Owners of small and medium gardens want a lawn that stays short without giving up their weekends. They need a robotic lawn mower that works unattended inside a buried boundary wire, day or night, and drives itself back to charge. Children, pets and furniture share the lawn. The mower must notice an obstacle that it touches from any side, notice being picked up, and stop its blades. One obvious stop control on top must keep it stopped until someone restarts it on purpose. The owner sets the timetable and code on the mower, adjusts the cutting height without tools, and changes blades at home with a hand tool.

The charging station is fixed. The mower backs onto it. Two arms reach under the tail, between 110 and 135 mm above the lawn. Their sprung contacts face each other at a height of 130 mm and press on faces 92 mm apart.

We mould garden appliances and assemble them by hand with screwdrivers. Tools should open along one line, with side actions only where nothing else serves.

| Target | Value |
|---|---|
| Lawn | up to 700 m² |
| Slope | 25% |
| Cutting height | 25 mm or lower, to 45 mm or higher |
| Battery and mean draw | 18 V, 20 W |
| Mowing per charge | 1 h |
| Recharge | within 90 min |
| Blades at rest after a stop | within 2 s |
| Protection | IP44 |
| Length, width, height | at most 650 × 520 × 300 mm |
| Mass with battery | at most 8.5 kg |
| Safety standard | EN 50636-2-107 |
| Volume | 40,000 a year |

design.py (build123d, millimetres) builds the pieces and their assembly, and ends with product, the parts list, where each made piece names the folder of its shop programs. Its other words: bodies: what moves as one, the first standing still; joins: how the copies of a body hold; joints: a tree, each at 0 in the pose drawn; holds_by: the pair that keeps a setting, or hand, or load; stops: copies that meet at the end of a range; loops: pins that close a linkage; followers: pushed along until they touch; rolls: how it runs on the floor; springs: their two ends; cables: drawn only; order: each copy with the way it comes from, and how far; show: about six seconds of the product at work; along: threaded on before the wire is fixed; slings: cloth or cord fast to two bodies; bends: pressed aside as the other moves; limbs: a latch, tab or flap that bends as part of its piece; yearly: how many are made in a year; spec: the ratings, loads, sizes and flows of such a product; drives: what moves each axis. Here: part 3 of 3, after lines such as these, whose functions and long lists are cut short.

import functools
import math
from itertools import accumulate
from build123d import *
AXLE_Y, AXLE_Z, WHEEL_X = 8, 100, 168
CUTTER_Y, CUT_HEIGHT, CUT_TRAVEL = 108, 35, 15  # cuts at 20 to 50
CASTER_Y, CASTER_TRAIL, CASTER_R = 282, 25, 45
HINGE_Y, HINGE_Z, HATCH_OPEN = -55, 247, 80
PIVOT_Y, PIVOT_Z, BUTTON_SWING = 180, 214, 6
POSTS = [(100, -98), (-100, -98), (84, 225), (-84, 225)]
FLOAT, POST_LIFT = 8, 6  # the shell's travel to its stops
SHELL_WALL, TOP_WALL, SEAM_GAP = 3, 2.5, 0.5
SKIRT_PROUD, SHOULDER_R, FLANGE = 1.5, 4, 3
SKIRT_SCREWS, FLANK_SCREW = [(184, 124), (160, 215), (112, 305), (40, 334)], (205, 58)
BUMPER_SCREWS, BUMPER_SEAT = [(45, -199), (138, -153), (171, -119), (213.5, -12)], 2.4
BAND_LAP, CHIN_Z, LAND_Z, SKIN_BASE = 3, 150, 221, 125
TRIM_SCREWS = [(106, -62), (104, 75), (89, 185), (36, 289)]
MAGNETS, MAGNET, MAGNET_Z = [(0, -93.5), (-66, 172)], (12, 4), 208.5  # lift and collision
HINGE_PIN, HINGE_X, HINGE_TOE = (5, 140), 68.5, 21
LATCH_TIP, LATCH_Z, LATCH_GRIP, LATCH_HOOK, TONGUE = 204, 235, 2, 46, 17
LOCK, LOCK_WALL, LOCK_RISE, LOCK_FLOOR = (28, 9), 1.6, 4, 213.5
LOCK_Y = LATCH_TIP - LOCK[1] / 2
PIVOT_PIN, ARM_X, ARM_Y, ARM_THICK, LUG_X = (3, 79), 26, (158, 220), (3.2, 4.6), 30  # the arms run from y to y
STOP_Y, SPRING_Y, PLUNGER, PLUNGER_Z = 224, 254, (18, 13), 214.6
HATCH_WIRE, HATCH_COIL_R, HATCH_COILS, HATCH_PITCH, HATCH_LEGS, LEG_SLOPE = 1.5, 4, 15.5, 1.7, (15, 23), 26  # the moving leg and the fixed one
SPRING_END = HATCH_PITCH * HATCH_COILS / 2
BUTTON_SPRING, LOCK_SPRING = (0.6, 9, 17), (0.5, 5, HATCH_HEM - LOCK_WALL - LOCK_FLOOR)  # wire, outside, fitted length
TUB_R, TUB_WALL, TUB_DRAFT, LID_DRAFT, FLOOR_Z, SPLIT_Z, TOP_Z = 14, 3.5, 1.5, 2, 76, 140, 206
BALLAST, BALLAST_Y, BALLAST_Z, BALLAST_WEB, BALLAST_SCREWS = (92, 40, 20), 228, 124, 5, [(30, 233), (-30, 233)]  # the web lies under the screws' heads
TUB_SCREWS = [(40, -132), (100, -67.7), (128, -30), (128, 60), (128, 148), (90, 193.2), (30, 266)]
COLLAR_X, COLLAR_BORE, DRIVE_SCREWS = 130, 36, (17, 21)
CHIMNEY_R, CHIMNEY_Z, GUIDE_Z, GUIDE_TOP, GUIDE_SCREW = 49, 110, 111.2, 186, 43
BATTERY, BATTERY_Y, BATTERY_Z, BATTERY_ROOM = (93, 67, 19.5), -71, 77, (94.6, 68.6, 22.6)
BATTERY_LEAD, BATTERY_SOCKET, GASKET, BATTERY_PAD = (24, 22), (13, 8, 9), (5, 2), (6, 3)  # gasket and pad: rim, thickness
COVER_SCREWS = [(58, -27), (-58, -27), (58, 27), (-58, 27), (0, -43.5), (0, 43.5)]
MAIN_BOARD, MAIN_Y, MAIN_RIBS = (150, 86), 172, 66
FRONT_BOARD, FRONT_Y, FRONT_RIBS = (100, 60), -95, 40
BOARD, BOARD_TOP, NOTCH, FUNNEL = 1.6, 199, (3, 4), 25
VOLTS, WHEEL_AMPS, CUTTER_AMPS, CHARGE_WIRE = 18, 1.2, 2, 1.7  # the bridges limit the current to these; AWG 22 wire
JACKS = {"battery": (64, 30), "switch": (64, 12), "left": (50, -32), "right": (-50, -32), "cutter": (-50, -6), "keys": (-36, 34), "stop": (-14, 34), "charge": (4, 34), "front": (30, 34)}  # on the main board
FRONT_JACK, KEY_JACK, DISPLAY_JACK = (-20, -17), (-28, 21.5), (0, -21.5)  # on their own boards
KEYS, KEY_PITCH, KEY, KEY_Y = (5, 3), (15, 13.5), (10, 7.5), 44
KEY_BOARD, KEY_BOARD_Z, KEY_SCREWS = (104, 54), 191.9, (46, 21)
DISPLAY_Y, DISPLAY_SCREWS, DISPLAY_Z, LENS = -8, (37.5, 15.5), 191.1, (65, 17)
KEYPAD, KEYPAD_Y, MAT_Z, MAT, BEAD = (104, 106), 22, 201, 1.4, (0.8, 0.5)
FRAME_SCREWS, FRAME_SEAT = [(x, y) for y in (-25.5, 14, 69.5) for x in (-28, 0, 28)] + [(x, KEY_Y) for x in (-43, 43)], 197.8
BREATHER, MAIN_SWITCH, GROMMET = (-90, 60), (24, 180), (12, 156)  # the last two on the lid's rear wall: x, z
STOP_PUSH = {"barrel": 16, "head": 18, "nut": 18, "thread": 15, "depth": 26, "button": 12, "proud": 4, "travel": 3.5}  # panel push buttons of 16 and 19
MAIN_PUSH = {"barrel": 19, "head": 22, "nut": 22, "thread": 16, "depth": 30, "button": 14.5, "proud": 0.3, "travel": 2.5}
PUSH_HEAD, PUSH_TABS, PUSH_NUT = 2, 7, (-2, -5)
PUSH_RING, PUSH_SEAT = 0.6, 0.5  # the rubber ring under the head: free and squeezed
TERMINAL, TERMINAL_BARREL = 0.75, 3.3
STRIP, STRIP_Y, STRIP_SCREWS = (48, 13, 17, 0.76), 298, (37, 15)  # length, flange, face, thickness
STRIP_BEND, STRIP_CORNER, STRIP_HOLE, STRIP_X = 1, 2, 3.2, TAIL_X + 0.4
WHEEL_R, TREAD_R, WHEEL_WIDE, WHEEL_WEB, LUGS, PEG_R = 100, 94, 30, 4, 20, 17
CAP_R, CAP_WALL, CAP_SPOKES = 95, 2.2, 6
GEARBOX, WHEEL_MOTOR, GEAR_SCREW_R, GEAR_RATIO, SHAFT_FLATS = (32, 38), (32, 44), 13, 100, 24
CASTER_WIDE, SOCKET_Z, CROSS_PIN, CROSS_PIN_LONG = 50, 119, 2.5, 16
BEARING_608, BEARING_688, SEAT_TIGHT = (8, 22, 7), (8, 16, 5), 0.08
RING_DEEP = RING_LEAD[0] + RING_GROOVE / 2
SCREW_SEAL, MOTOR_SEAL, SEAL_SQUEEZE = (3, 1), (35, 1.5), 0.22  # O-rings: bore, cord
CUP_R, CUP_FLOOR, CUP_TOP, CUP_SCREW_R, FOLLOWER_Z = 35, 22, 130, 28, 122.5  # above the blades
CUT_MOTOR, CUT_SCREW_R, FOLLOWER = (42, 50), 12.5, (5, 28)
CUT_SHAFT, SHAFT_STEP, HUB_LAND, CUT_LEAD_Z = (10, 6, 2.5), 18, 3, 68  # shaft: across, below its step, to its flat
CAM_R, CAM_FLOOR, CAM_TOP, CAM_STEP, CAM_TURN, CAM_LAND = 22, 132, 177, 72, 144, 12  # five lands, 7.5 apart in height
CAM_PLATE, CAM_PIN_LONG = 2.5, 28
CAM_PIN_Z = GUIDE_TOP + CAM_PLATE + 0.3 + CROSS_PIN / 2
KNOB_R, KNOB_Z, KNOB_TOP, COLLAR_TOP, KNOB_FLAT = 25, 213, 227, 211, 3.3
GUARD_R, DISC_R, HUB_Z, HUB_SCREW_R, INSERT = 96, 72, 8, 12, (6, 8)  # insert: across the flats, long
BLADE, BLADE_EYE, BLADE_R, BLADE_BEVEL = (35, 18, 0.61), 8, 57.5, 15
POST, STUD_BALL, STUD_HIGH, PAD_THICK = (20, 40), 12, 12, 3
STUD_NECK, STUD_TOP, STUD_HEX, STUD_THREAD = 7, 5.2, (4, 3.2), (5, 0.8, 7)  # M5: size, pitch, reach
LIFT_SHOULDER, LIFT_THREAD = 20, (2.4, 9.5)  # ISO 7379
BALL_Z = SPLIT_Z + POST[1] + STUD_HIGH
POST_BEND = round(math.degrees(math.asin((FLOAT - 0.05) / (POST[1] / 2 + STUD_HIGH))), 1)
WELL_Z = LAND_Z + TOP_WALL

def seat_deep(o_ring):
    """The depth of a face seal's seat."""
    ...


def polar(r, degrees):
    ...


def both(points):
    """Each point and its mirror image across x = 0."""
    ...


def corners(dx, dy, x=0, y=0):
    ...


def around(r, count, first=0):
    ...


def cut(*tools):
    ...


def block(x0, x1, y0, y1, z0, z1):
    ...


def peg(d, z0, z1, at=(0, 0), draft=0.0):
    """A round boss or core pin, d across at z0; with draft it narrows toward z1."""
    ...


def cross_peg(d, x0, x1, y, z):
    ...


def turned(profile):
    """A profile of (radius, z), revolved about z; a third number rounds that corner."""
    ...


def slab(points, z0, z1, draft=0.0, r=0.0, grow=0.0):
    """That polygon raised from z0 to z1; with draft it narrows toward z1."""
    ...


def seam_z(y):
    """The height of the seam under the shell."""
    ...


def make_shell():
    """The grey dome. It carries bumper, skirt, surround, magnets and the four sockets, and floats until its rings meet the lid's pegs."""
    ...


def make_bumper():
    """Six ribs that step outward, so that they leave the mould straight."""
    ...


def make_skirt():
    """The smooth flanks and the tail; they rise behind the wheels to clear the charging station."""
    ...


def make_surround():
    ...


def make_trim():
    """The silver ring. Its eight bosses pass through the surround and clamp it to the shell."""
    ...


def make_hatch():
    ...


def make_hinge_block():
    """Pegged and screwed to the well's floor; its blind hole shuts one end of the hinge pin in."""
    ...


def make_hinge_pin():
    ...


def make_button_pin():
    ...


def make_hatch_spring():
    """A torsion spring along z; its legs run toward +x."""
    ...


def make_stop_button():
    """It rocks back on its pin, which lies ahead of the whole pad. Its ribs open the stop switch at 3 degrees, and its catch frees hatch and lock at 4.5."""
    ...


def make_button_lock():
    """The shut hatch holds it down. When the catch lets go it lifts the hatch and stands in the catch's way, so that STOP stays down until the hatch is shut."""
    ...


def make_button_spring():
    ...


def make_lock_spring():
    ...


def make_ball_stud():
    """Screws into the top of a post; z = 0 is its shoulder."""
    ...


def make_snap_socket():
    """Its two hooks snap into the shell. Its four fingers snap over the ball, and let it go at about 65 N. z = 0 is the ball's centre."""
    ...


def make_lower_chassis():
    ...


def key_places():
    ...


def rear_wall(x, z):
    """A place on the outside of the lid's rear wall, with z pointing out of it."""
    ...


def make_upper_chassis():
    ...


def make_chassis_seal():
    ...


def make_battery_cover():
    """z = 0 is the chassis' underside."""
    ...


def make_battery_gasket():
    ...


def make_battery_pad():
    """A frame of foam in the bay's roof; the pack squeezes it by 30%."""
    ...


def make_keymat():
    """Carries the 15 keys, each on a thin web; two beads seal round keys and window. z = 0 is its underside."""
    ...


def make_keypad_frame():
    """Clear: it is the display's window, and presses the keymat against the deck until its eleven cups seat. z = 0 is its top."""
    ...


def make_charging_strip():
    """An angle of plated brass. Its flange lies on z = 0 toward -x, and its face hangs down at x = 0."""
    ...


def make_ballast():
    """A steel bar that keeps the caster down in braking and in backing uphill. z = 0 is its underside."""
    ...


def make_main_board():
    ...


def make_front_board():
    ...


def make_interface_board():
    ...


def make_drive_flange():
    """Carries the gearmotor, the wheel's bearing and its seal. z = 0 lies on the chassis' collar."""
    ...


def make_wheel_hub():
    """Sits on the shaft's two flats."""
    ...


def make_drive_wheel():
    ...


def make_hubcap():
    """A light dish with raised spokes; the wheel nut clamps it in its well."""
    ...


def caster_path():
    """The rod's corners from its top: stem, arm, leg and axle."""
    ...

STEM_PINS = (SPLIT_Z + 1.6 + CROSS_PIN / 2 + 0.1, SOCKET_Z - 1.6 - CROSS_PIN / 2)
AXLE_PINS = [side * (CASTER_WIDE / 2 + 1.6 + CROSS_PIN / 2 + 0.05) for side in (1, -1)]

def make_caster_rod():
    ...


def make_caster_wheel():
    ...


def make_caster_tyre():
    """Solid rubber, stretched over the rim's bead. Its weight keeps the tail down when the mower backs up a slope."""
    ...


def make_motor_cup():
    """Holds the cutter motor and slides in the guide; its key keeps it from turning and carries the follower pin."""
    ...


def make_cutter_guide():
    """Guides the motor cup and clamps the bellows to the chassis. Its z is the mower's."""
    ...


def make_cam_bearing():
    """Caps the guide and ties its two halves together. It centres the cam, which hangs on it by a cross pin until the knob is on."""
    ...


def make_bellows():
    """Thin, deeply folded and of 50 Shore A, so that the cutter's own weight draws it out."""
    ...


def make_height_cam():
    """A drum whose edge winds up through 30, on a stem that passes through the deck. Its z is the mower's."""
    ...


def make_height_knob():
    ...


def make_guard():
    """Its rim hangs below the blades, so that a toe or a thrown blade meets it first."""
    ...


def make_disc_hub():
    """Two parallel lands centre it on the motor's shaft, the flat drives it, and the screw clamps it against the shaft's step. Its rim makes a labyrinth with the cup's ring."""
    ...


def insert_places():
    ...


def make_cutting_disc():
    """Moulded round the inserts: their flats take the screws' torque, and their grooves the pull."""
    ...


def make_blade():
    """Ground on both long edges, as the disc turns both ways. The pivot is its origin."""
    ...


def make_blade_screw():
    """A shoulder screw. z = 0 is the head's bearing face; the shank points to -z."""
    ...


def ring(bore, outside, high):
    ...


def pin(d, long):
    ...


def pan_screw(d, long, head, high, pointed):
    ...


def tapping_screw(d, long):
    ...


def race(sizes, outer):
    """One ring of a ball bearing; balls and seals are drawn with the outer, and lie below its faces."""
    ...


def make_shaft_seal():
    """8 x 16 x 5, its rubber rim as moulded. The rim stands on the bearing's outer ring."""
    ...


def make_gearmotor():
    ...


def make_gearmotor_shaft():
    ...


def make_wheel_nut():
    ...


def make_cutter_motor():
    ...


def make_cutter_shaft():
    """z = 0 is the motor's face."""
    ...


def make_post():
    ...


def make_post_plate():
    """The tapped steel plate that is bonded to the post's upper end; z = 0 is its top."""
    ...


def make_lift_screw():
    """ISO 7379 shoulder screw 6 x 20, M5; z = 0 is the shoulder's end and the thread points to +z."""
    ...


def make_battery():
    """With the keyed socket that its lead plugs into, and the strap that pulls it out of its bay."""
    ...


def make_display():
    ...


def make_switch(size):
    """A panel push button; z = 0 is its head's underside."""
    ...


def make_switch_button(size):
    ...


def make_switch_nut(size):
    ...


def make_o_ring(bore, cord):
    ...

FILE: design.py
def make_grommet():
    with BuildPart() as grommet:
        add(turned([(CHARGE_WIRE / 2, 1.5), (4.8, 1.5), (4.8, 0), (3.55, 0), (3.55, -TUB_WALL), (4.1, -TUB_WALL), (3.1, -TUB_WALL - 1.5), (CHARGE_WIRE / 2, -TUB_WALL - 1.5)]))
    return grommet.part


def insert_body():
    """z = 0 is its open end."""
    flats, long = INSERT
    with BuildPart() as insert:
        add(slab(around(flats / math.sqrt(3), 6), 0, long))
        cut(Pos(0, 0, long / 2) * ring(flats - 0.8, 2 * flats, 1.6))
    return insert.part


def make_insert():
    with BuildPart() as insert:
        add(insert_body())
        cut(peg(4, 0, INSERT[1] - 1), peg(4.2, 0, 0.9))
    return insert.part


def make_ring_terminal():
    """The wire leaves along +x."""
    with BuildPart() as lug:
        add([peg(5.7, 0, TERMINAL), block(0, 4.8, -1.4, 1.4, 0, TERMINAL), cross_peg(TERMINAL_BARREL, 4.2, 9, 0, TERMINAL_BARREL / 2)])
        cut(peg(3.2, -1, 2), cross_peg(TERMINAL_BARREL - 2 * TERMINAL, 4, 10, 0, TERMINAL_BARREL / 2))
    return lug.part


def make_terminal_sleeve():
    with BuildPart() as sleeve:
        add(cross_peg(4.3, 5, 15, 0, TERMINAL_BARREL / 2))
        cut(cross_peg(TERMINAL_BARREL + 0.06, 4, 16, 0, TERMINAL_BARREL / 2))
    return sleeve.part


def make_breather():
    with BuildPart() as vent:
        add(turned([(0, 2.5), (5.5, 2.5), (6, 2), (6, 0), (4.25, 0), (4.25, -TUB_WALL), (4.8, -TUB_WALL), (3.6, -TUB_WALL - 2), (2.5, -TUB_WALL - 2), (2.5, 1), (0, 1)]))
    return vent.part


# ---- Places ----
DOWN = Rot(180, 0, 0)
OUTWARD = [Pos(0, AXLE_Y, AXLE_Z) * Rot(0, 90 * side, 0) for side in (1, -1)]  # left, right
DRIVES = [axle * Pos(0, 0, COLLAR_X) for axle in OUTWARD]
WHEELS = [axle * Pos(0, 0, WHEEL_X) for axle in OUTWARD]
CUTTER, TOWER, CASTER = Pos(0, CUTTER_Y, CUT_HEIGHT), Pos(0, CUTTER_Y, 0), Pos(0, CASTER_Y, 0)
CASTER_AXLE = Pos(0, CASTER_Y + CASTER_TRAIL, CASTER_R) * Rot(0, 90, 0)
CASTER_RACES = [CASTER * Pos(0, 0, SOCKET_Z), CASTER * Pos(0, 0, SPLIT_Z - BEARING_608[2]), CASTER_AXLE * Pos(0, 0, CASTER_WIDE / 2 - BEARING_608[2]), CASTER_AXLE * Pos(0, 0, -CASTER_WIDE / 2)]
CASTER_ARM = math.degrees(math.atan2(caster_path()[2].Y, caster_path()[2].X))
BLADES = [CUTTER * Rot(0, 0, 120 * k) * Pos(BLADE_R, 0, 0) for k in range(3)]
STRIPS = [Pos(0, STRIP_Y, SPLIT_Z) * Rot(0, 0, a) * Pos(STRIP_X, 0, 0) for a in (0, 180)]
SWITCHES = [Pos(0, STOP_Y, TOP_Z + PUSH_SEAT), rear_wall(*MAIN_SWITCH) * Pos(0, 0, PUSH_SEAT)]
NUT_ON_WALL, UNDER_HEAD = Pos(0, 0, -PUSH_SEAT - TUB_WALL - PUSH_NUT[0]), Pos(0, 0, -PUSH_RING)
TERMINALS = [Pos(*p, SPLIT_Z + STRIP[3]) * Rot(0, 0, a) for p, a in zip(corners(*STRIP_SCREWS, 0, STRIP_Y), (180, 0))]
HINGE_SPRING = Pos(-SPRING_END, HINGE_Y, HINGE_Z) * Rot(LEG_SLOPE, 0, 0) * Rot(0, 90, 0)
CAP_SEAT = WHEEL_WEB / 2 + CAP_WALL

if __name__ == "__main__":
    tap_22, tap_29, tap_35, tap_35_long, tap_42 = (tapping_screw(*size) for size in ((2.2, 8), (2.9, 9.5), (3.5, 13), (3.5, 16), (4.2, 16)))
    m3, m5 = pan_screw(3, 8, 5.6, 2.4, False), pan_screw(5, 10, 9.5, 3.7, False)
    gearmotor, gear_shaft, flange, hub, wheel, hubcap, wheel_nut = make_gearmotor(), make_gearmotor_shaft(), make_drive_flange(), make_wheel_hub(), make_drive_wheel(), make_hubcap(), make_wheel_nut()
    wheel_outer, wheel_inner, caster_outer, caster_inner = (race(size, outer) for size in (BEARING_688, BEARING_608) for outer in (True, False))
    lip_seal, drive_o_ring, wheel_washer, rod_washer, cross_pin = make_shaft_seal(), make_o_ring(35.5, 2), ring(6.4, 18, 1.6), ring(8.4, 16, 1.6), Pos(0, 0, -CROSS_PIN_LONG / 2) * ring(1.5, CROSS_PIN, CROSS_PIN_LONG)
    blade, blade_screw, insert = make_blade(), make_blade_screw(), make_insert()
    post, post_plate, stud, socket, lift_screw, magnet, hinge_block = make_post(), make_post_plate(), make_ball_stud(), make_snap_socket(), make_lift_screw(), pin(*MAGNET), make_hinge_block()
    grommet, strip, terminal, sleeve, screw_seal = make_grommet(), make_charging_strip(), make_ring_terminal(), make_terminal_sleeve(), make_o_ring(*SCREW_SEAL)
    assembly = Compound(children=[
        make_lower_chassis(),  # Lower chassis-1
        make_upper_chassis(),  # Upper chassis-1
        make_chassis_seal(),  # Chassis seal-1
        *[Pos(*p, SPLIT_Z + TUB_WALL) * tap_42 for p in both(TUB_SCREWS)],  # Chassis screw
        Pos(0, BATTERY_Y, BATTERY_Z) * make_battery(),  # Battery-1
        Pos(0, BATTERY_Y, FLOOR_Z + BATTERY_ROOM[2] - BATTERY_PAD[1]) * make_battery_pad(),  # Battery pad-1
        Pos(0, BATTERY_Y, FLOOR_Z - GASKET[1]) * make_battery_gasket(),  # Battery gasket-1
        Pos(0, BATTERY_Y, FLOOR_Z) * make_battery_cover(),  # Battery cover-1
        *[Pos(x, BATTERY_Y + y, FLOOR_Z - 4.4) * DOWN * tap_35_long for x, y in COVER_SCREWS],  # Cover screw
        Pos(0, BALLAST_Y, BALLAST_Z) * make_ballast(),  # Ballast-1
        *[Pos(*p, BALLAST_Z + BALLAST_WEB) * tap_42 for p in BALLAST_SCREWS],  # Ballast screw
        Pos(0, MAIN_Y + BOARD / 2, BOARD_TOP - MAIN_BOARD[1] / 2) * Rot(90, 0, 0) * make_main_board(),  # Main board-1
        Pos(0, FRONT_Y - BOARD / 2, BOARD_TOP - FRONT_BOARD[1] / 2) * Rot(0, 0, 180) * Rot(90, 0, 0) * make_front_board(),  # Front board-1
        Pos(0, KEY_Y, KEY_BOARD_Z) * make_interface_board(),  # Interface board-1
        *[Pos(*p, KEY_BOARD_Z) * DOWN * tap_29 for p in corners(*KEY_SCREWS, 0, KEY_Y)],  # Board screw
        Pos(0, 0, MAT_Z) * make_keymat(),  # Keymat-1
        Pos(0, 0, MAT_Z) * make_keypad_frame(),  # Keypad frame-1
        *[Pos(*p, FRAME_SEAT - 2) * DOWN * tap_22 for p in FRAME_SCREWS],  # Frame screw
        Pos(0, DISPLAY_Y, DISPLAY_Z) * make_display(),  # Display-1
        *[Pos(*p, DISPLAY_Z - 1.6) * DOWN * tap_22 for p in corners(*DISPLAY_SCREWS, 0, DISPLAY_Y)],  # Display screw
        SWITCHES[0] * make_switch(STOP_PUSH),  # Stop switch-1
        SWITCHES[0] * make_switch_button(STOP_PUSH),  # Stop switch button-1
        SWITCHES[0] * NUT_ON_WALL * make_switch_nut(STOP_PUSH),  # Stop switch nut-1
        SWITCHES[0] * UNDER_HEAD * ring(STOP_PUSH["barrel"], STOP_PUSH["head"], PUSH_RING),  # Stop switch seal-1
        SWITCHES[1] * make_switch(MAIN_PUSH),  # Main switch-1
        SWITCHES[1] * make_switch_button(MAIN_PUSH),  # Main switch button-1
        SWITCHES[1] * NUT_ON_WALL * make_switch_nut(MAIN_PUSH),  # Main switch nut-1
        SWITCHES[1] * UNDER_HEAD * ring(MAIN_PUSH["barrel"], MAIN_PUSH["head"], PUSH_RING),  # Main switch seal-1
        Pos(*BREATHER, TOP_Z) * make_breather(),  # Breather-1
        *[rear_wall(*p) * Pos(0, 0, -TUB_WALL) * DOWN * grommet for p in both([GROMMET])],  # Grommet
        *[place * strip for place in STRIPS],  # Charging strip
        *[place * terminal for place in TERMINALS],  # Ring terminal
        *[place * sleeve for place in TERMINALS],  # Terminal sleeve
        *[Pos(*p, SPLIT_Z + STRIP[3] + TERMINAL * (p[1] < STRIP_Y)) * tap_29 for p in corners(*STRIP_SCREWS, 0, STRIP_Y)],  # Strip screw
        *[drive * flange for drive in DRIVES],  # Drive flange
        *[drive * gearmotor for drive in DRIVES],  # Gearmotor
        *[drive * gear_shaft for drive in DRIVES],  # Gearmotor shaft
        *[drive * Pos(*p, 3) * m3 for drive in DRIVES for p in around(GEAR_SCREW_R, 4, 45)],  # Gearbox screw
        *[drive * Pos(*p, seat_deep(SCREW_SEAL) / 2) * screw_seal for drive in DRIVES for p in around(GEAR_SCREW_R, 4, 45)],  # Screw O-ring
        *[drive * Pos(0, 0, -RING_DEEP) * drive_o_ring for drive in DRIVES],  # Drive O-ring
        *[drive * Pos(*p, 3) * tap_35 for drive in DRIVES for p in corners(*DRIVE_SCREWS)],  # Flange screw
        *[drive * Pos(0, 0, 3) * wheel_outer for drive in DRIVES],  # Wheel bearing outer
        *[drive * Pos(0, 0, 3) * wheel_inner for drive in DRIVES],  # Wheel bearing inner
        *[drive * Pos(0, 0, 3 + BEARING_688[2]) * lip_seal for drive in DRIVES],  # Shaft seal
        *[place * hub for place in WHEELS],  # Wheel hub
        *[place * wheel for place in WHEELS],  # Drive wheel
        *[place * hubcap for place in WHEELS],  # Hubcap
        *[place * Pos(0, 0, CAP_SEAT) * wheel_washer for place in WHEELS],  # Wheel washer
        *[place * Pos(0, 0, CAP_SEAT + 1.6) * wheel_nut for place in WHEELS],  # Wheel nut
        CASTER * make_caster_rod(),  # Caster rod-1
        CASTER_AXLE * make_caster_wheel(),  # Caster wheel-1
        CASTER_AXLE * make_caster_tyre(),  # Caster tyre-1
        *[place * caster_outer for place in CASTER_RACES],  # Caster bearing outer
        *[place * caster_inner for place in CASTER_RACES],  # Caster bearing inner
        CASTER_RACES[0] * Pos(0, 0, BEARING_608[2]) * ring(8.1, 11, SPLIT_Z - SOCKET_Z - 2 * BEARING_608[2]),  # Stem spacer-1
        CASTER_RACES[3] * Pos(0, 0, BEARING_608[2]) * ring(8.1, 11, CASTER_WIDE - 2 * BEARING_608[2]),  # Axle spacer-1
        *[place * Pos(0, 0, z) * rod_washer for place, z in zip(CASTER_RACES, (-1.6, BEARING_608[2], BEARING_608[2], -1.6))],  # Caster washer
        *[CASTER * Pos(0, 0, z) * Rot(0, 0, CASTER_ARM) * Rot(0, 90, 0) * cross_pin for z in STEM_PINS[::-1]],  # Cross pin
        *[Pos(x, CASTER_Y + CASTER_TRAIL, CASTER_R) * cross_pin for x in AXLE_PINS],  # Cross pin
        TOWER * make_cutter_guide(),  # Cutter guide-1
        *[TOWER * Pos(*p, GUIDE_Z + 3) * tap_35 for p in corners(GUIDE_SCREW, GUIDE_SCREW)],  # Guide screw
        CUTTER * make_motor_cup(),  # Motor cup-1
        CUTTER * Pos(CAM_R - 7.5, 0, FOLLOWER_Z) * Rot(0, 90, 0) * pin(*FOLLOWER),  # Follower pin-1
        CUTTER * make_bellows(),  # Bellows-1
        CUTTER * Pos(0, 0, CUP_FLOOR + 3 - seat_deep(MOTOR_SEAL) / 2) * make_o_ring(*MOTOR_SEAL),  # Motor O-ring-1
        CUTTER * Pos(0, 0, CUP_FLOOR + 3) * make_cutter_motor(),  # Cutter motor-1
        CUTTER * Pos(0, 0, CUP_FLOOR + 3) * make_cutter_shaft(),  # Cutter shaft-1
        *[CUTTER * Pos(*p, CUP_FLOOR) * DOWN * m3 for p in around(CUT_SCREW_R, 4)],  # Motor screw
        CUTTER * make_guard(),  # Guard-1
        *[CUTTER * Pos(*p, CUP_FLOOR - 3) * DOWN * tap_35 for p in around(CUP_SCREW_R, 4, 45)],  # Guard screw
        CUTTER * make_disc_hub(),  # Disc hub-1
        CUTTER * Pos(0, 0, HUB_Z - 0.8) * ring(3.2, 9, 0.8),  # Hub washer-1
        CUTTER * Pos(0, 0, HUB_Z - 0.8) * DOWN * m3,  # Hub screw-1
        CUTTER * make_cutting_disc(),  # Cutting disc-1
        *[CUTTER * Pos(*p, HUB_Z - 3) * DOWN * tap_35 for p in around(HUB_SCREW_R, 3, 60)],  # Disc screw
        *[CUTTER * place * insert for place in insert_places()],  # Blade insert
        *[place * blade for place in BLADES],  # Blade
        *[place * DOWN * blade_screw for place in BLADES],  # Blade screw
        TOWER * make_height_cam(),  # Height cam-1
        TOWER * make_cam_bearing(),  # Cam bearing-1
        TOWER * Pos(-CAM_PIN_LONG / 2, 0, CAM_PIN_Z) * Rot(0, 90, 0) * ring(1.5, CROSS_PIN, CAM_PIN_LONG),  # Cam pin-1
        TOWER * Pos(0, 0, COLLAR_TOP - RING_DEEP) * make_o_ring(13.5, 2),  # Knob O-ring-1

        TOWER * Pos(0, 0, COLLAR_TOP) * ring(10.5, 20, 2),  # Knob washer-1
        TOWER * Pos(0, 0, KNOB_Z) * make_height_knob(),  # Height knob-1
        TOWER * Pos(0, 0, KNOB_TOP) * tap_35,  # Knob screw-1
        *[Pos(*p, SPLIT_Z) * post for p in POSTS],  # Post
        *[Pos(*p, SPLIT_Z) * lift_screw for p in POSTS[:2]],  # Lift screw
        *[Pos(*p, SPLIT_Z - TUB_WALL) * DOWN * m5 for p in POSTS[2:]],  # Post screw
        *[Pos(*p, SPLIT_Z + POST[1]) * post_plate for p in POSTS],  # Post plate
        *[Pos(*p, SPLIT_Z + POST[1]) * stud for p in POSTS],  # Ball stud
        *[Pos(*p, BALL_Z) * socket for p in POSTS],  # Snap socket
        make_shell(),  # Shell-1
        make_bumper(),  # Bumper-1
        make_skirt(),  # Skirt-1
        *[Pos(*p, seam_z(p[1]) - BUMPER_SEAT) * DOWN * tap_35_long for p in both(BUMPER_SCREWS)],  # Bumper screw
        *[Pos(*p, seam_z(p[1]) - FLANGE - 1) * DOWN * tap_35_long for p in both(SKIRT_SCREWS)],  # Skirt screw
        *[Pos(*p, seam_z(p[1]) - FLANGE - 1) * DOWN * tap_35 for p in both([FLANK_SCREW])],  # Flank screw
        *[Pos(*p, MAGNET_Z) * magnet for p in MAGNETS],  # Magnet
        make_surround(),  # Surround-1
        make_trim(),  # Trim-1
        *[Pos(*p, LAND_Z - SHELL_WALL) * DOWN * tap_35 for p in both(TRIM_SCREWS)],  # Trim screw
        make_hatch(),  # Hatch-1
        *[Pos(x, HINGE_Y, WELL_Z) * Rot(0, 0, a) * hinge_block for x, a in ((HINGE_X, 180), (-HINGE_X, 0))],  # Hinge block
        *[Pos(x, HINGE_Y, LAND_Z) * DOWN * tap_35_long for x in (HINGE_X, -HINGE_X)],  # Hinge screw
        Pos(-HINGE_PIN[1] / 2, HINGE_Y, HINGE_Z) * Rot(0, 90, 0) * make_hinge_pin(),  # Hinge pin-1
        HINGE_SPRING * make_hatch_spring(),  # Hatch spring-1
        make_stop_button(),  # Stop button-1
        Pos(-PIVOT_PIN[1] / 2, PIVOT_Y, PIVOT_Z) * Rot(0, 90, 0) * make_button_pin(),  # Button pin-1
        Pos(0, SPRING_Y, WELL_Z) * make_button_spring(),  # Button spring-1
        make_button_lock(),  # Button lock-1
        Pos(0, LOCK_Y, LOCK_FLOOR) * make_lock_spring(),  # Lock spring-1
    ])


# ---- The product ----
def copies(name, *numbers):
    """Copies 1 to n of a piece, or a to b."""
    return [f"{name}-{k}" for k in range(numbers[0] if len(numbers) > 1 else 1, numbers[-1] + 1)]


def made(name, material, finish, **more):
    return name, {"folder": name.lower().replace(" ", "_"), "material": material, "finish": finish, **more}


def bought(name, what, **more):
    return name, {"bought": what, **more}


def thread(male, d, pitch, start, end, at=(0, 0)):
    return {"male": male, "d": d, "pitch": pitch, "from": [*at, start], "to": [*at, end]}


def push_button(name, what, size, grams):
    """Its body, button and nut, and the ring that comes with it."""
    steel = {"material": "stainless steel 304", "finish": "stainless steel"}
    return [
        bought(name, what, **steel, grams=grams[0], threads=[thread(True, size["barrel"], 1, 0, -size["thread"])]), bought(f"{name} button", what, **steel, grams=grams[1]),
        bought(f"{name} nut", what, material="brass", finish="nickel", grams=grams[2], threads=[thread(False, size["barrel"], 1, *PUSH_NUT)]),
        bought(f"{name} seal", f"flat sealing ring {size['barrel']} x {size['head']} x {PUSH_RING}, EPDM", material="rubber EPDM", finish="black rubber", grams=0.1),
    ]


def put(names, way=None, travel=40, **more):
    return {"put": [names] if isinstance(names, str) else names, **({"from": way, "travel": travel} if way else {}), **more}


def group(name, *steps):
    return {"group": name, "steps": list(steps)}


def hinge(name, on, moves, at, axis, **more):
    return {"name": name, "type": "hinge", "on": on, "moves": moves, "at": list(at), "axis": axis, **more}


def slide(name, on, moves, at, span, axis=(0, 0, 1), **more):
    return {"name": name, "type": "slide", "on": on, "moves": moves, "at": list(at), "axis": list(axis), "range": span, **more}


def lead(d, colour, *points):
    """A cable through points on the chassis; one that names a body first lies on that body."""
    spots = [(p[0], Vector(p[1:])) if isinstance(p[0], str) else ("chassis", Vector(p)) for p in points]
    legs = [(b - a) / (b - a).length ** 2 for (_, a), (_, b) in zip(spots, spots[1:])]
    ways = [(a + b).normalized() for a, b in zip(legs[:1] + legs, legs + legs[-1:])]
    return {"d": d, "finish": f"{colour} plastic", "through": [[body, list(p), list(way)] for (body, p), way in zip(spots, ways)]}


def tab(switch, size, side, out):
    """A point in line with one of a push button's outer tabs."""
    return tuple((SWITCHES[switch] * Pos(side * size["barrel"] / 4, 0, -size["depth"] - PUSH_TABS - out)).position)


def cutter_lead(bend=12, rise=16):
    """Its radius and height: out of the motor's side, up the cup's slot clear of the cam, and out through the guide."""
    r, z = CUT_MOTOR[0] / 2 + 0.5, CUT_LEAD_Z + bend
    up, out = ([polar(bend, first + way * 22.5 * k) for k in range(5)] for first, way in ((-90, 1), (180, -1)))
    return [(CUT_MOTOR[0] / 2, CUT_LEAD_Z), *((r + x, z + y) for x, y in up), *((r + 2 * bend + x, z + rise + y) for x, y in out)]


def into(jack, aside=0):
    """The straight end of a lead, into its plug on the main board."""
    x, y = JACKS[jack]
    return [(x + aside, MAIN_Y - out, BOARD_TOP - MAIN_BOARD[1] / 2 + y) for out in (14, 7)]


UP, BELOW, LEFT, RIGHT = [0, 0, 1], [0, 0, -1], [1, 0, 0], [-1, 0, 0]
BEHIND, INSIDE = ([0, *polar(way, LID_DRAFT)] for way in (1, -1))  # square to the lid's rear wall
SIDES = [(1, "left", LEFT), (2, "right", RIGHT)]
DARK, BLACK = "#343537 plastic", "#1c1c1e plastic"
GEARMOTOR = f"brushless planetary gear motor 32 mm, 18 V 15 W, {GEAR_RATIO}:1, 35 rpm, 1.6 N m, Hall sensors"
CUTTER_MOTOR = "brushless motor 42 mm, 18 V 25 W, 2900 rpm, 0.08 N m, Hall sensors, sealed ball bearings"
STOP_SWITCH, ON_SWITCH = "panel push button 16 mm, momentary, raised, 3.5 stroke, 3 A", "panel push button 19 mm, latching, flush, 5 A"  # IP65; the stop switch is wired on its break contact, which opens 1 into the stroke
BUTTON_HELD = 4.5  # where the lock holds the stop button, with the switch 1.8 in
CRIMP = "crimp ring terminal M3, red, AWG 22-16"
BUFFER = "rubber buffer mount 20 x 40 M5, two tapped end plates, 60 Shore A"  # made to order
FLEX = {"tilt": [-POST_BEND, POST_BEND], "lean": [-POST_BEND, POST_BEND], "turn": [-3, 3]}
SPRING_TIPS = [list((HINGE_SPRING * Pos(leg, way * HATCH_COIL_R, z)).position) for leg, way, z in ((HATCH_LEGS[1], -1, 2 * SPRING_END), (HATCH_LEGS[0], 1, 0))]
SEAM_SCREWS = [*copies("Bumper screw", 2 * len(BUMPER_SCREWS)), *copies("Skirt screw", 2 * len(SKIRT_SCREWS)), *copies("Flank screw", 2)]
LOCKED = [  # machine screws that turn or shake, and are set with medium threadlocker
    ("Hub screw-1", "Cutter shaft-1"), *zip(copies("Blade screw", 3), copies("Blade insert", 3)), *((name, "Cutter motor-1") for name in copies("Motor screw", 4)),
    *((name, f"Gearmotor-{k // 4 + 1}") for k, name in enumerate(copies("Gearbox screw", 8))),
    *zip(copies("Ball stud", 4), copies("Post plate", 4)), *zip([*copies("Lift screw", 2), *copies("Post screw", 2)], copies("Post", 4)),
]

product = {
    "name": "Robotic lawn mower",
    "yearly": 40000,
    "pieces": dict([
        made("Shell", "ASA", "#6f7073 plastic"), made("Bumper", "PP", DARK), made("Skirt", "PP", "#3c3d3f plastic"), made("Surround", "ASA", DARK),
        made("Trim", "ASA", "#d5d7d9 paint"), made("Hatch", "ASA", "#454649 plastic"), made("Stop button", "ASA", "#f0560f plastic"), made("Hinge block", "PA6-GF30", DARK),
        made("Hinge pin", "stainless steel 304", "stainless steel"), made("Button pin", "stainless steel 304", "stainless steel"),
        made("Hatch spring", "stainless spring steel 301", "stainless steel", flexible=True), made("Button spring", "stainless steel 304", "stainless steel"),
        made("Button lock", "acetal (POM)", BLACK), made("Lock spring", "stainless steel 304", "stainless steel"),
        made("Ball stud", "cold-heading steel C10C", "zinc steel", threads=[thread(True, 5, 0.8, -0.8, -STUD_THREAD[2])]), made("Snap socket", "acetal (POM)", "white plastic"),
        made("Lower chassis", "PP-GF30", BLACK), made("Upper chassis", "PP-GF30", "#2a2b2d plastic"), made("Battery cover", "PP-GF30", BLACK),
        made("Battery gasket", "foam", "black rubber"), made("Battery pad", "foam", "black rubber"), made("Keymat", "silicone", "#8a8d90 plastic"), made("Keypad frame", "PC", "clear"),
        made("Charging strip", "brass C260", "nickel"), made("Ballast", "steel", "zinc steel"), made("Main board", "FR4", "green plastic"), made("Front board", "FR4", "green plastic"), made("Interface board", "FR4", "green plastic"),
        made("Drive flange", "PA6-GF30", BLACK), made("Wheel hub", "PA6-GF30", BLACK), made("Drive wheel", "PP", BLACK), made("Hubcap", "ASA", "#b9bbbd plastic"),
        made("Caster rod", "stainless steel 304", "stainless steel"), made("Caster wheel", "PP", BLACK), made("Caster tyre", "rubber EPDM", "black rubber"),
        made("Cutter guide", "PP-GF30", BLACK), made("Motor cup", "PP-GF30", "#2a2b2d plastic"), made("Bellows", "rubber EPDM", "black rubber"), made("Guard", "PP", BLACK),
        made("Height cam", "acetal (POM)", "white plastic"), made("Cam bearing", "PP-GF30", BLACK), made("Height knob", "acetal (POM)", "#f0560f plastic"), made("Disc hub", "PA6-GF30", BLACK), made("Cutting disc", "PA6-GF30", "#2a2b2d plastic"),
        made("Blade", "stainless steel 420", "stainless steel"), made("Blade screw", "bolt steel 23MnB4", "zinc steel", threads=[thread(True, 4, 0.7, -1.7, -6.5)]),
        bought("Gearmotor", GEARMOTOR, material="steel", finish="steel", grams=400, threads=[thread(False, 3, 0.5, 0, -7, p) for p in around(GEAR_SCREW_R, 4, 45)]),
        bought("Gearmotor shaft", GEARMOTOR, material="stainless steel 304", finish="steel", grams=22, threads=[thread(True, 6, 1, WHEEL_X - COLLAR_X + CAP_SEAT - 0.3, WHEEL_X - COLLAR_X + CAP_SEAT + 9.2)]),
        bought("Cutter motor", CUTTER_MOTOR, material="steel", finish="steel", grams=380, threads=[thread(False, 3, 0.5, 0, 7, p) for p in around(CUT_SCREW_R, 4)]),
        bought("Cutter shaft", CUTTER_MOTOR, material="stainless steel 304", finish="steel", grams=10, threads=[thread(False, 3, 0.5, HUB_Z - CUP_FLOOR - 2.8, HUB_Z - CUP_FLOOR + 7.2)]),
        bought("Battery", "lithium-ion battery pack, 5 x 18650, 18 V 1.6 Ah, with protection board, thermistor and pull strap", material="cells", finish="blue plastic", grams=260),
        bought("Display", "character LCD module 1602, 16 x 2, 80 x 36, 3.3 V", material="glass", finish="#6d7f5c plastic", grams=32),
        *push_button("Stop switch", STOP_SWITCH, STOP_PUSH, (13.7, 2.3, 2.4)), *push_button("Main switch", ON_SWITCH, MAIN_PUSH, (21.6, 3.6, 4.2)),
        bought("Chassis seal", "EPDM sponge cord 4.2 mm, joined to a ring", material="foam", finish="black rubber", grams=8),
        bought("Breather", "snap-in membrane vent, 8 hole, 3.5 wall, IP67", material="TPE", finish="grey plastic", grams=1),
        bought("Grommet", "sealing grommet, 6.5 hole, 3.5 wall, 1.7 wire", material="rubber EPDM", finish="black rubber", grams=0.4),
        bought("Ring terminal", CRIMP, material="copper", finish="tin", grams=0.42), bought("Terminal sleeve", CRIMP, material="PVC", finish="red plastic", grams=0.08),
        bought("Shaft seal", "rotary shaft seal 8 x 16 x 5, type A, NBR", material="rubber NBR", finish="black rubber", grams=2),
        bought("Post", BUFFER, material="rubber NR", finish="black rubber", grams=20, threads=[thread(False, 5, 0.8, 0, 11)]),
        bought("Post plate", BUFFER, material="steel", finish="zinc steel", grams=6, threads=[thread(False, 5, 0.8, -0.9, -8)]),
        bought("Lift screw", "shoulder screw 6 x 20, M5, ISO 7379, stainless", material="stainless steel 304", finish="stainless steel", grams=8.2, threads=[thread(True, 5, 0.8, *LIFT_THREAD)]),
        *(bought(f"{name} pin", f"slotted spring pin ISO 8752 2.5 x {long}, stainless", material="stainless spring steel 301", finish="stainless steel", grams=long / 40) for name, long in (("Cross", CROSS_PIN_LONG), ("Cam", CAM_PIN_LONG))),
        *(bought(f"{where} spacer", f"bearing spacer sleeve 8.1 x 11 x {long}", material="aluminium 6061-T6", finish="aluminium", grams=long / 8) for where, long in (("Stem", 7), ("Axle", CASTER_WIDE - 2 * BEARING_608[2]))),
        bought("Wheel washer", "large washer ISO7093 M6, 18 x 1.6", material="stainless steel 304", finish="stainless steel", grams=2.8),
        bought("Hub washer", "large washer ISO7093 M3, 9 x 0.8", material="stainless steel 304", finish="stainless steel", grams=0.4),
        bought("Drive O-ring", "ORING 35.5x2"), bought("Screw O-ring", "ORING 3x1"), bought("Motor O-ring", "ORING 35x1.5"), bought("Knob O-ring", "ORING 13.5x2"), bought("Knob washer", "NYLON M10"), bought("Caster washer", "ISO7089 M8"), bought("Wheel nut", "ISO7040 M6"),
        *(bought(f"Wheel bearing {part}", "BEARING 688") for part in ("outer", "inner")),
        *(bought(f"Caster bearing {part}", "BEARING 608-2RS, sealed ball bearing 8 x 22 x 7", material="steel", finish="steel", grams=grams) for part, grams in (("outer", 9), ("inner", 3))),
        bought("Blade insert", "closed brass insert for moulding in, M4 x 8, hexagon 6 with a groove, counterbored", material="brass", finish="brass", grams=1.3, threads=[thread(False, 4, 0.7, 0.9, INSERT[1] - 1)]),
        bought("Magnet", "MAGNET 12x4"), bought("Follower pin", "half-length grooved pin ISO 8741, 5 x 28, stainless", material="stainless steel 303", finish="stainless steel", grams=4.3),
        *(bought(f"{name} screw", "TAPPING 3.5x13") for name in ("Flange", "Guide", "Guard", "Disc", "Knob", "Trim", "Flank")), *(bought(f"{name} screw", "TAPPING 3.5x16") for name in ("Cover", "Bumper", "Skirt", "Hinge")),
        *(bought(f"{name} screw", "ISO7045 M3x8") for name in ("Gearbox", "Motor", "Hub")), *(bought(f"{name} screw", "TAPPING 2.9x9.5") for name in ("Board", "Strip")),
        *(bought(f"{name} screw", "TAPPING 4.2x16") for name in ("Chassis", "Ballast")), *(bought(f"{name} screw", "TAPPING 2.2x8") for name in ("Display", "Frame")), bought("Post screw", "ISO7045 M5x10"),
    ]),
    "bodies": {
        "chassis": ["Lower chassis-1"],
        **{f"{side} wheel": [f"{name}-{k}" for name in ("Gearmotor shaft", "Wheel bearing inner", "Wheel hub", "Drive wheel", "Hubcap", "Wheel washer", "Wheel nut")] for k, side, _ in SIDES},
        "caster fork": ["Caster rod-1", "Stem spacer-1", "Axle spacer-1", *copies("Caster bearing inner", 4), *copies("Caster washer", 4), *copies("Cross pin", 4)],
        "caster wheel": ["Caster wheel-1", "Caster tyre-1", *copies("Caster bearing outer", 3, 4)],
        "knob": ["Height cam-1", "Cam pin-1", "Height knob-1", "Knob washer-1", "Knob screw-1"],
        "cutter": ["Motor cup-1", "Follower pin-1", "Motor O-ring-1", "Cutter motor-1", "Guard-1", *copies("Motor screw", 4), *copies("Guard screw", 4)],
        "disc": ["Cutter shaft-1", "Disc hub-1", "Hub washer-1", "Hub screw-1", "Cutting disc-1", *copies("Disc screw", 3), *copies("Blade insert", 3), *copies("Blade screw", 3)],
        **{f"blade {k}": [f"Blade-{k}"] for k in (1, 2, 3)},
        **{f"plunger {k}": [f"Lift screw-{k}", f"Post-{k}"] for k in (1, 2)},
        **{f"post head {k}": [f"Post plate-{k}", f"Ball stud-{k}"] for k in (1, 2, 3, 4)},
        "shell": ["Shell-1", "Bumper-1", "Skirt-1", "Surround-1", "Trim-1", "Hinge pin-1", "Button pin-1", "Hatch spring-1", "Button spring-1", "Lock spring-1", *copies("Snap socket", 4), *copies("Magnet", 2), *SEAM_SCREWS, *copies("Trim screw", 8), *copies("Hinge block", 2), *copies("Hinge screw", 2)],
        "hatch": ["Hatch-1"], "stop button": ["Stop button-1"], "button lock": ["Button lock-1"], "stop switch": ["Stop switch button-1"], "main switch": ["Main switch button-1"],
    },
    "joins": [
        # The moulded seats only centre the bearings, with 0 to 0.2 of grip; shoulders, cross pins and seals shut the rings in
        *([f"{name}-{k}", f"Drive flange-{k}", "press"] for name in ("Wheel bearing outer", "Shaft seal") for k in (1, 2)),
        *([f"Wheel bearing inner-{k}", f"Gearmotor shaft-{k}", "glue"] for k in (1, 2)),  # a sliding fit with medium retaining compound: nothing is pressed through the gearbox, and it can be changed
        *([outer, seat, "press"] for outer, seat in zip(copies("Caster bearing outer", 4), ["Lower chassis-1"] * 2 + ["Caster wheel-1"] * 2)),
        *([name, "Caster rod-1", "press"] for name in copies("Cross pin", 4)), ["Cam pin-1", "Height cam-1", "press"], ["Follower pin-1", "Motor cup-1", "press"],
        ["Caster tyre-1", "Caster wheel-1", "snap"],
        *(["Cutting disc-1", name, "overmould"] for name in copies("Blade insert", 3)),
        ["Trim-1", "Surround-1", "weld"],  # the trim's two pegs are melted over under the surround
        *([name, "Upper chassis-1", "snap"] for name in ("Breather-1", *copies("Grommet", 2))), *([name, "Shell-1", "snap"] for name in copies("Snap socket", 4)),
        *([name, "Shell-1", "glue"] for name in copies("Magnet", 2)),
        *([screw, nut, "glue"] for screw, nut in LOCKED),
    ],
    "joints": [
        *(hinge(f"{side} wheel", "chassis", f"{side} wheel", (way[0] * WHEEL_X, AXLE_Y, AXLE_Z), LEFT) for _, side, way in SIDES),
        hinge("caster swivel", "chassis", "caster fork", (0, CASTER_Y, SOCKET_Z + 10), UP),
        hinge("caster roll", "caster fork", "caster wheel", (0, CASTER_Y + CASTER_TRAIL, CASTER_R), LEFT),
        hinge("height knob", "chassis", "knob", (0, CUTTER_Y, TOP_Z), UP, range=[-CAM_TURN, CAM_TURN], holds_by=["Knob O-ring-1", "Height cam-1"]),
        slide("cutting height", "chassis", "cutter", (0, CUTTER_Y, SPLIT_Z), [-CUT_TRAVEL, CUT_TRAVEL]),
        hinge("cutting disc", "cutter", "disc", (0, CUTTER_Y, CUT_HEIGHT + CUP_FLOOR), UP),
        *(hinge(f"blade {k}", "disc", f"blade {k}", tuple(place.position), UP, holds_by="load") for k, place in enumerate(BLADES, 1)),
        *(slide(f"lift {k}", "chassis", f"plunger {k}", (*POSTS[k - 1], SPLIT_Z - 8), [-1, POST_LIFT], holds_by="hand") for k in (1, 2)),  # it rests at 0, and the 1 below is the rubber's give
        # Each post is rubber that bends over its whole length and springs back
        *({"name": f"post {k}", "type": "ball", "on": f"plunger {k}" if k < 3 else "chassis", "moves": f"post head {k}", "at": [*p, SPLIT_Z + POST[1] / 2], "axis": UP, "range": FLEX, "holds_by": [f"Post-{k}", f"Post plate-{k}"]} for k, p in enumerate(POSTS, 1)),
        {"name": "shell float", "type": "ball", "on": "post head 4", "moves": "shell", "at": [*POSTS[3], BALL_Z], "axis": UP, "range": FLEX},
        hinge("stop button", "shell", "stop button", (0, PIVOT_Y, PIVOT_Z), RIGHT, range=[0, BUTTON_SWING]),
        hinge("hatch", "shell", "hatch", (0, HINGE_Y, HINGE_Z), LEFT, range=[0, HATCH_OPEN], after={"stop button": BUTTON_SWING}),
        slide("button lock", "shell", "button lock", (0, LOCK_Y, WELL_Z), [0, LOCK_RISE], after={"stop button": BUTTON_SWING, "hatch": HATCH_OPEN}),
        slide("stop switch", "chassis", "stop switch", (SWITCHES[0] * Pos(0, 0, PUSH_HEAD)).position, [0, STOP_PUSH["travel"]], BELOW),
        slide("main switch", "chassis", "main switch", (SWITCHES[1] * Pos(0, 0, PUSH_HEAD)).position, [0, MAIN_PUSH["travel"]], INSIDE, holds_by=["Main switch-1", "Main switch button-1"]),
    ],
    "loops": [{"between": ["shell", f"post head {k}"], "at": [*POSTS[k - 1], BALL_Z], "axis": UP, "type": "ball"} for k in (1, 2, 3)],
    "followers": [
        {"joint": "cutting height", "between": ["Follower pin-1", "Height cam-1"], "toward": -1},
        {"joint": "stop switch", "between": ["Stop switch button-1", "Stop button-1"], "toward": -1},
        {"joint": "button lock", "between": ["Button lock-1", "Hatch-1"], "toward": 1},
    ],
    "stops": [
        *({"joint": "height knob", "at": at, "between": ["Height cam-1", "Follower pin-1"]} for at in (-CAM_TURN, CAM_TURN)),
        *({"joint": "stop button", "at": at, "between": ["Stop button-1", "Surround-1"]} for at in (0, BUTTON_SWING)),
        {"joint": "hatch", "at": HATCH_OPEN, "between": ["Hatch-1", "Surround-1"]}, {"joint": "button lock", "at": LOCK_RISE, "between": ["Button lock-1", "Surround-1"]},
        *({"joint": f"lift {k}", "at": POST_LIFT, "between": [f"Lift screw-{k}", "Lower chassis-1"]} for k in (1, 2)),
        *({"joint": "post 4.tilt", "at": at, "between": ["Shell-1", "Upper chassis-1"]} for at in (-POST_BEND, POST_BEND)),  # the same pegs stop it every other way
    ],
    "springs": [
        {"copy": "Hatch spring-1", "from": ["shell", SPRING_TIPS[0]], "to": ["hatch", SPRING_TIPS[1]]},
        {"copy": "Button spring-1", "from": ["shell", [0, SPRING_Y, WELL_Z]], "to": ["stop button", [0, SPRING_Y, WELL_Z + BUTTON_SPRING[2]]]},
        {"copy": "Lock spring-1", "from": ["shell", [0, LOCK_Y, LOCK_FLOOR]], "to": ["button lock", [0, LOCK_Y, LOCK_FLOOR + LOCK_SPRING[2]]]},
    ],
    "limbs": [
        {"name": f"key {k}", "of": "Keymat-1", "box": [[x - KEY[0] / 2 - 0.1, y - KEY[1] / 2 - 0.1, -3], [x + KEY[0] / 2 + 0.1, y + KEY[1] / 2 + 0.1, 8]], "at": [x, y - KEY[1] / 2 - 0.1, MAT_Z + 1], "axis": RIGHT, "range": [0, 4]}
        for k, (x, y) in enumerate(key_places(), 1)
    ],
    "bends": [[f"Post-{k}", f"Post plate-{k}"] for k in (1, 2, 3, 4)],
    "slings": [["Bellows-1", "chassis", "cutter"]],
    "rolls": {"along": [0, -1, 0], "wheels": [["left wheel", "Drive wheel-1"], ["right wheel", "Drive wheel-2"], ["caster roll", "Caster tyre-1"]]},
    "drives": [
        *({"joint": f"{side} wheel", "by": [f"Gearmotor-{k}", f"Gearmotor shaft-{k}"], "rated": 1.6, "peak": 3.5, "speed": 200} for k, side, _ in SIDES),
        {"joint": "cutting disc", "by": ["Cutter motor-1", "Cutter shaft-1"], "rated": 0.08, "peak": 0.1, "speed": 17400},
    ],
    # Rails
    #   VBAT  18 V (15 to 21), 4.5 A peak: battery -> main board J1 -> 5 A fuse -> main switch (J2). Charged at 1.3 A from the strips (J9) through a fuse, a diode and a MOSFET.
    #         Beside that MOSFET a Zener diode and a resistor start the controller on a flat pack, and pass nothing above 18.6 V.
    #   VMOT  18 V, 4.4 A peak: VBAT through a MOSFET that conducts only while the stop switch (J8) is closed and the controller says RUN. The controller reads that switch too, and drops RUN.
    #         The lock keeps the switch open until the hatch is shut; the mower then starts only if the keypad has told it to.
    #         With the MOSFET off, 220 ohms from VBAT keep the bridges awake to brake, and pass too little to drive a motor.
    #   3V3   3.3 V, 0.15 A: step-down converter on the main board, for the controller, sensors, Hall sensors, front board and interface board.
    # Loads; each bridge measures its current on a shunt, and chops it at the peak
    #   Left and right gearmotor, 1.2 A peak each: bridges U11 and U12, 8-core leads from J3 and J4 (three phases, three Hall signals, supply).
    #         They brake at 0.24 A, which with the gears' friction is 1.2 N m each: even with the ballast, 1.7 would tip the mower onto its nose down its steepest slope, 25%. At rest their windings are shorted.
    #   Cutter motor, 2 A peak: bridge U13, 8-core lead from J5, out of the motor's side, with slack for the height's travel. It brakes at 2 A into the battery, and stands in 1.3 s. The controller stops it before the mower backs up.
    #   Lift sensor (three axes) and front loop coils: front board, 6-core lead from J6. Collision sensor, tilt sensor, rear loop coil and buzzer: on the main board.
    #   The battery's lead has a loop of 80, so that the pack comes out of its bay and is unplugged there.
    #   Main switch and stop switch: two wires each, soldered to their tabs.
    #   Charging lead: one harness with plug, grommets and rings. The rings pass out through the grommets' holes, and are screwed down once the lid is on.
    #   Keys, display and the timer's crystal: interface board, 4-core lead from J7; flat cable to the display. The lid's four leads are long enough to tip it up and unplug them.
    "cables": [
        lead(4, "red", *((BATTERY_LEAD[0], BATTERY_Y + BATTERY_LEAD[1], z) for z in (BATTERY_Z + BATTERY[2] + BATTERY_SOCKET[2], 114)), (14, -49, 135), (-22, -42, 142), (-40, -16, 142), (-20, 8, 144), (20, 16, 148), (54, 48, 162), (66, 110, 182), *into("battery")),
        *(lead(2.4, "red", *(tab(1, MAIN_PUSH, s, out) for out in (0, 5)), *((x, y, z + 1.5 * s) for x, y, z in ((31 + 3 * s, 196 + s, 174), (54, 184, 170), (77, 178, 168), (90, 161, 168), (78, 145, 168))), *into("switch", -2 * s)) for s in (1, -1)),
        *(lead(4.5, "yellow", *((s * (COLLAR_X - GEARBOX[1] - WHEEL_MOTOR[1] - out), AXLE_Y, AXLE_Z) for out in (0, 5)), (s * 21, 24, 110), (s * 34, 48, 123), (s * 62, 80, 128), (s * 58, 125, 125), *into(side)) for s, side in ((1, "left"), (-1, "right"))),
        lead(4, "blue", *(("cutter", -r, CUTTER_Y, CUT_HEIGHT + z) for r, z in cutter_lead()), (-88, 102, 145), (-101, 120, 148), (-87, 138, 151), (-62, 142, 151), *into("cutter")),
        lead(3.5, "grey", *((-FRONT_JACK[0], FRONT_Y + out, BOARD_TOP - FRONT_BOARD[1] / 2 + FRONT_JACK[1]) for out in (7, 24)), (40, -20, 166), (54, 60, 178), (48, 122, 188), *into("front")),
        lead(3.5, "grey", *((KEY_JACK[0], KEY_Y + KEY_JACK[1], KEY_BOARD_Z - down) for down in (6, 10)), (-39, KEY_Y + 16, 166), (-66, KEY_Y + 14, 166), (-76, 80, 176), (-56, 116, 186), *into("keys")),
        lead(1.2, "grey", (0, KEY_Y + DISPLAY_JACK[1], KEY_BOARD_Z - 5), (0, KEY_Y - 23, 181), (0, DISPLAY_Y + 22, 178), (0, DISPLAY_Y + 15.5, 182), (0, DISPLAY_Y + 15.5, DISPLAY_Z - 1.6)),
        *(lead(1.6, "orange", *(tab(0, STOP_PUSH, s, out) for out in (0, 4)), *((x, y, z - s) for x, y, z in ((3 * s - 8, 215, 157), (-34, 196, 158), (-70, 181, 166), (-84, 166, 171), (-66, 148, 175), (-27, 148, 182))), *into("stop", 2.5 * s)) for s in (1, -1)),
        *(lead(CHARGE_WIRE, colour, *((s * (STRIP_SCREWS[0] - out), STRIP_Y - STRIP_SCREWS[1], SPLIT_Z + STRIP[3] + TERMINAL_BARREL / 2) for out in (9, 15)), (s * 13, 277, 148),
               *(tuple((rear_wall(s * GROMMET[0], GROMMET[1]) * Pos(0, 0, out)).position) for out in (8, 0, -8)),  # the grommet grips it
               *((x, y, z + s) for x, y, z in ((22 + 5 * s, 208, 154), (54, 185, 152), (76, 178, 152), (86, 162, 154), (68, 140, 160), (42, 141, 172), (17, 148, 183))), *into("charge", 1.25 * s)) for s, colour in ((1, "red"), (-1, "black"))),
    ],
    "order": [
        put("Lower chassis-1"), put(["Caster bearing outer-1", "Caster bearing inner-1"], BELOW), put("Stem spacer-1", UP), put(["Caster bearing outer-2", "Caster bearing inner-2"], UP),
        put("Bellows-1", UP, 110), put("Cutter guide-1", UP, 60), put(copies("Guide screw", 4), UP, 90),
        group("cutter module", put("Motor cup-1"), put("Motor O-ring-1", UP, 120), put(["Cutter motor-1", "Cutter shaft-1"], UP, 140), put(copies("Motor screw", 4), BELOW), put("Height cam-1", UP, 60), put("Follower pin-1", LEFT),
              put("Cam bearing-1", UP, 60), put("Cam pin-1", LEFT, 60)),
        put("@cutter module", UP, 160),
        *(step for k, side, way in SIDES for step in (
            group(f"{side} drive", put(f"Drive flange-{k}"), put([f"Wheel bearing outer-{k}", f"Wheel bearing inner-{k}"], way, 60), put(copies("Screw O-ring", 4 * k - 3, 4 * k), [-way[0], 0, 0]), put([f"Gearmotor-{k}", f"Gearmotor shaft-{k}"], [-way[0], 0, 0], 70),
                  put(copies("Gearbox screw", 4 * k - 3, 4 * k), way), put(f"Shaft seal-{k}", way, 60), put(f"Drive O-ring-{k}", [-way[0], 0, 0], 100)),
            put(f"@{side} drive", way, 100), put(copies("Flange screw", 4 * k - 3, 4 * k), way))),
        put("Ballast-1", UP, 90), put(copies("Ballast screw", 2), UP, 90),
        put(["Main board-1", "Front board-1"], UP, 90), put("Chassis seal-1", UP, 100),
        group("lid", put("Upper chassis-1"), put("Keymat-1", BELOW, 80), put("Keypad frame-1", BELOW, 80), put(copies("Frame screw", len(FRAME_SCREWS)), BELOW, 80), put(["Display-1", "Interface board-1"], BELOW, 80), put([*copies("Display screw", 4), *copies("Board screw", 4)], BELOW, 80),
              put("Stop switch seal-1", UP), put(["Stop switch-1", "Stop switch button-1"], UP), put("Stop switch nut-1", BELOW, 80), put("Breather-1", UP),
              put(copies("Grommet", 2), INSIDE, 20), put("Main switch seal-1", BEHIND), put(["Main switch-1", "Main switch button-1"], BEHIND, 50), put("Main switch nut-1", INSIDE, 45)),
        put("@lid", UP, 100), put(copies("Chassis screw", 14), UP, 90),
        put(copies("Charging strip", 2), UP), *(put([f"Ring terminal-{k}", f"Terminal sleeve-{k}"], UP) for k in (1, 2)), put(copies("Strip screw", 4), UP),
        put("Knob O-ring-1", UP), put("Knob washer-1", UP), put("Height knob-1", UP), put("Knob screw-1", UP),
        put("Battery pad-1", BELOW), put("Battery-1", BELOW), put("Battery gasket-1", BELOW), put("Battery cover-1", BELOW), put(copies("Cover screw", 6), BELOW),
        put("Guard-1", BELOW), put(copies("Guard screw", 4), BELOW), put("Disc hub-1", BELOW), put("Hub washer-1", BELOW), put("Hub screw-1", BELOW),
        group("disc", put(copies("Blade insert", 3)), put("Cutting disc-1", UP), put(copies("Blade", 3), BELOW), put(copies("Blade screw", 3), BELOW)), put("@disc", BELOW), put(copies("Disc screw", 3), BELOW),
        *(put(f"{name}-{k}", way, 50) for k, _, way in SIDES for name in ("Wheel hub", "Drive wheel", "Hubcap", "Wheel washer", "Wheel nut")),
        group("caster wheel", put("Caster wheel-1"), put("Caster tyre-1", LEFT, 60), put(["Caster bearing outer-3", "Caster bearing inner-3"], LEFT), put("Axle spacer-1", RIGHT, 60), put(["Caster bearing outer-4", "Caster bearing inner-4"], RIGHT)),
        group("caster", put("Caster rod-1"), put("Cross pin-1", [*polar(1, CASTER_ARM + 180), 0]), put("Cross pin-3", BELOW), put("Caster washer-1", UP), put("Caster washer-3", RIGHT, 70), put("@caster wheel", RIGHT, 70), put("Caster washer-4", RIGHT), put("Cross pin-4", BELOW, 60)),
        put("@caster", BELOW), put("Caster washer-2", UP), put("Cross pin-2", [*polar(1, CASTER_ARM), 0], 14),
        *(put([f"Post-{k}", f"Post plate-{k}"], UP) for k in (1, 2, 3, 4)), put([*copies("Lift screw", 2), *copies("Post screw", 2)], BELOW), put(copies("Ball stud", 4), UP),
        group("hatch", put("Hatch-1"), put("Hatch spring-1", BELOW), put("Hinge pin-1", LEFT, 160), put("Hinge block-1", LEFT), put("Hinge block-2", RIGHT)),
        group("top", put("Surround-1"), put("Button spring-1", UP), put("Stop button-1", UP, 50), put("@hatch", UP, aside={"Stop button-1": [0, LATCH_GRIP + 0.3, 0]}), put(copies("Hinge screw", 2), BELOW),
              put("Button pin-1", LEFT, 80), put("Trim-1", UP, 60), put("Button lock-1", BELOW), put("Lock spring-1", BELOW)),
        group("shell", put("Shell-1"), put([*copies("Magnet", 2), *copies("Snap socket", 4)], BELOW), put(["Bumper-1", "Skirt-1"], BELOW, 100), put(SEAM_SCREWS, BELOW, 100),
              put("@top", UP, 100), put(copies("Trim screw", 8), BELOW, 100)),
        put("@shell", UP, 200),
    ],
    "show": [
        {"move": {"stop button": BUTTON_SWING}, "seconds": 0.3}, {"move": {"hatch": HATCH_OPEN}, "seconds": 0.6}, {"move": {"stop button": BUTTON_HELD}, "seconds": 0.1}, {"move": {"height knob": -CAM_TURN}, "seconds": 0.7},
        {"move": {"hatch": 0}, "seconds": 0.6}, {"move": {"stop button": 0}, "seconds": 0.2},
        {"move": {"roll": 500, "cutting disc": 2160}, "seconds": 1.6, "steady": True},
        {"move": {"post 3.tilt": -12, "post 4.tilt": -12, "post 4.lean": 0, "cutting disc": 2520}, "seconds": 0.3}, {"move": {"post 3.tilt": 0, "post 4.tilt": 0, "post 4.lean": 0, "cutting disc": 2880}, "seconds": 0.3},
        {"move": {"roll": 250, "caster swivel": 180, "cutting disc": 4320}, "seconds": 1.3, "steady": True},
    ],
    "spec": {"size": [460, 580, 260], "grams": 8100, "volts": 18, "watts": 20, "ip": 44, "run_hours": 1},
}
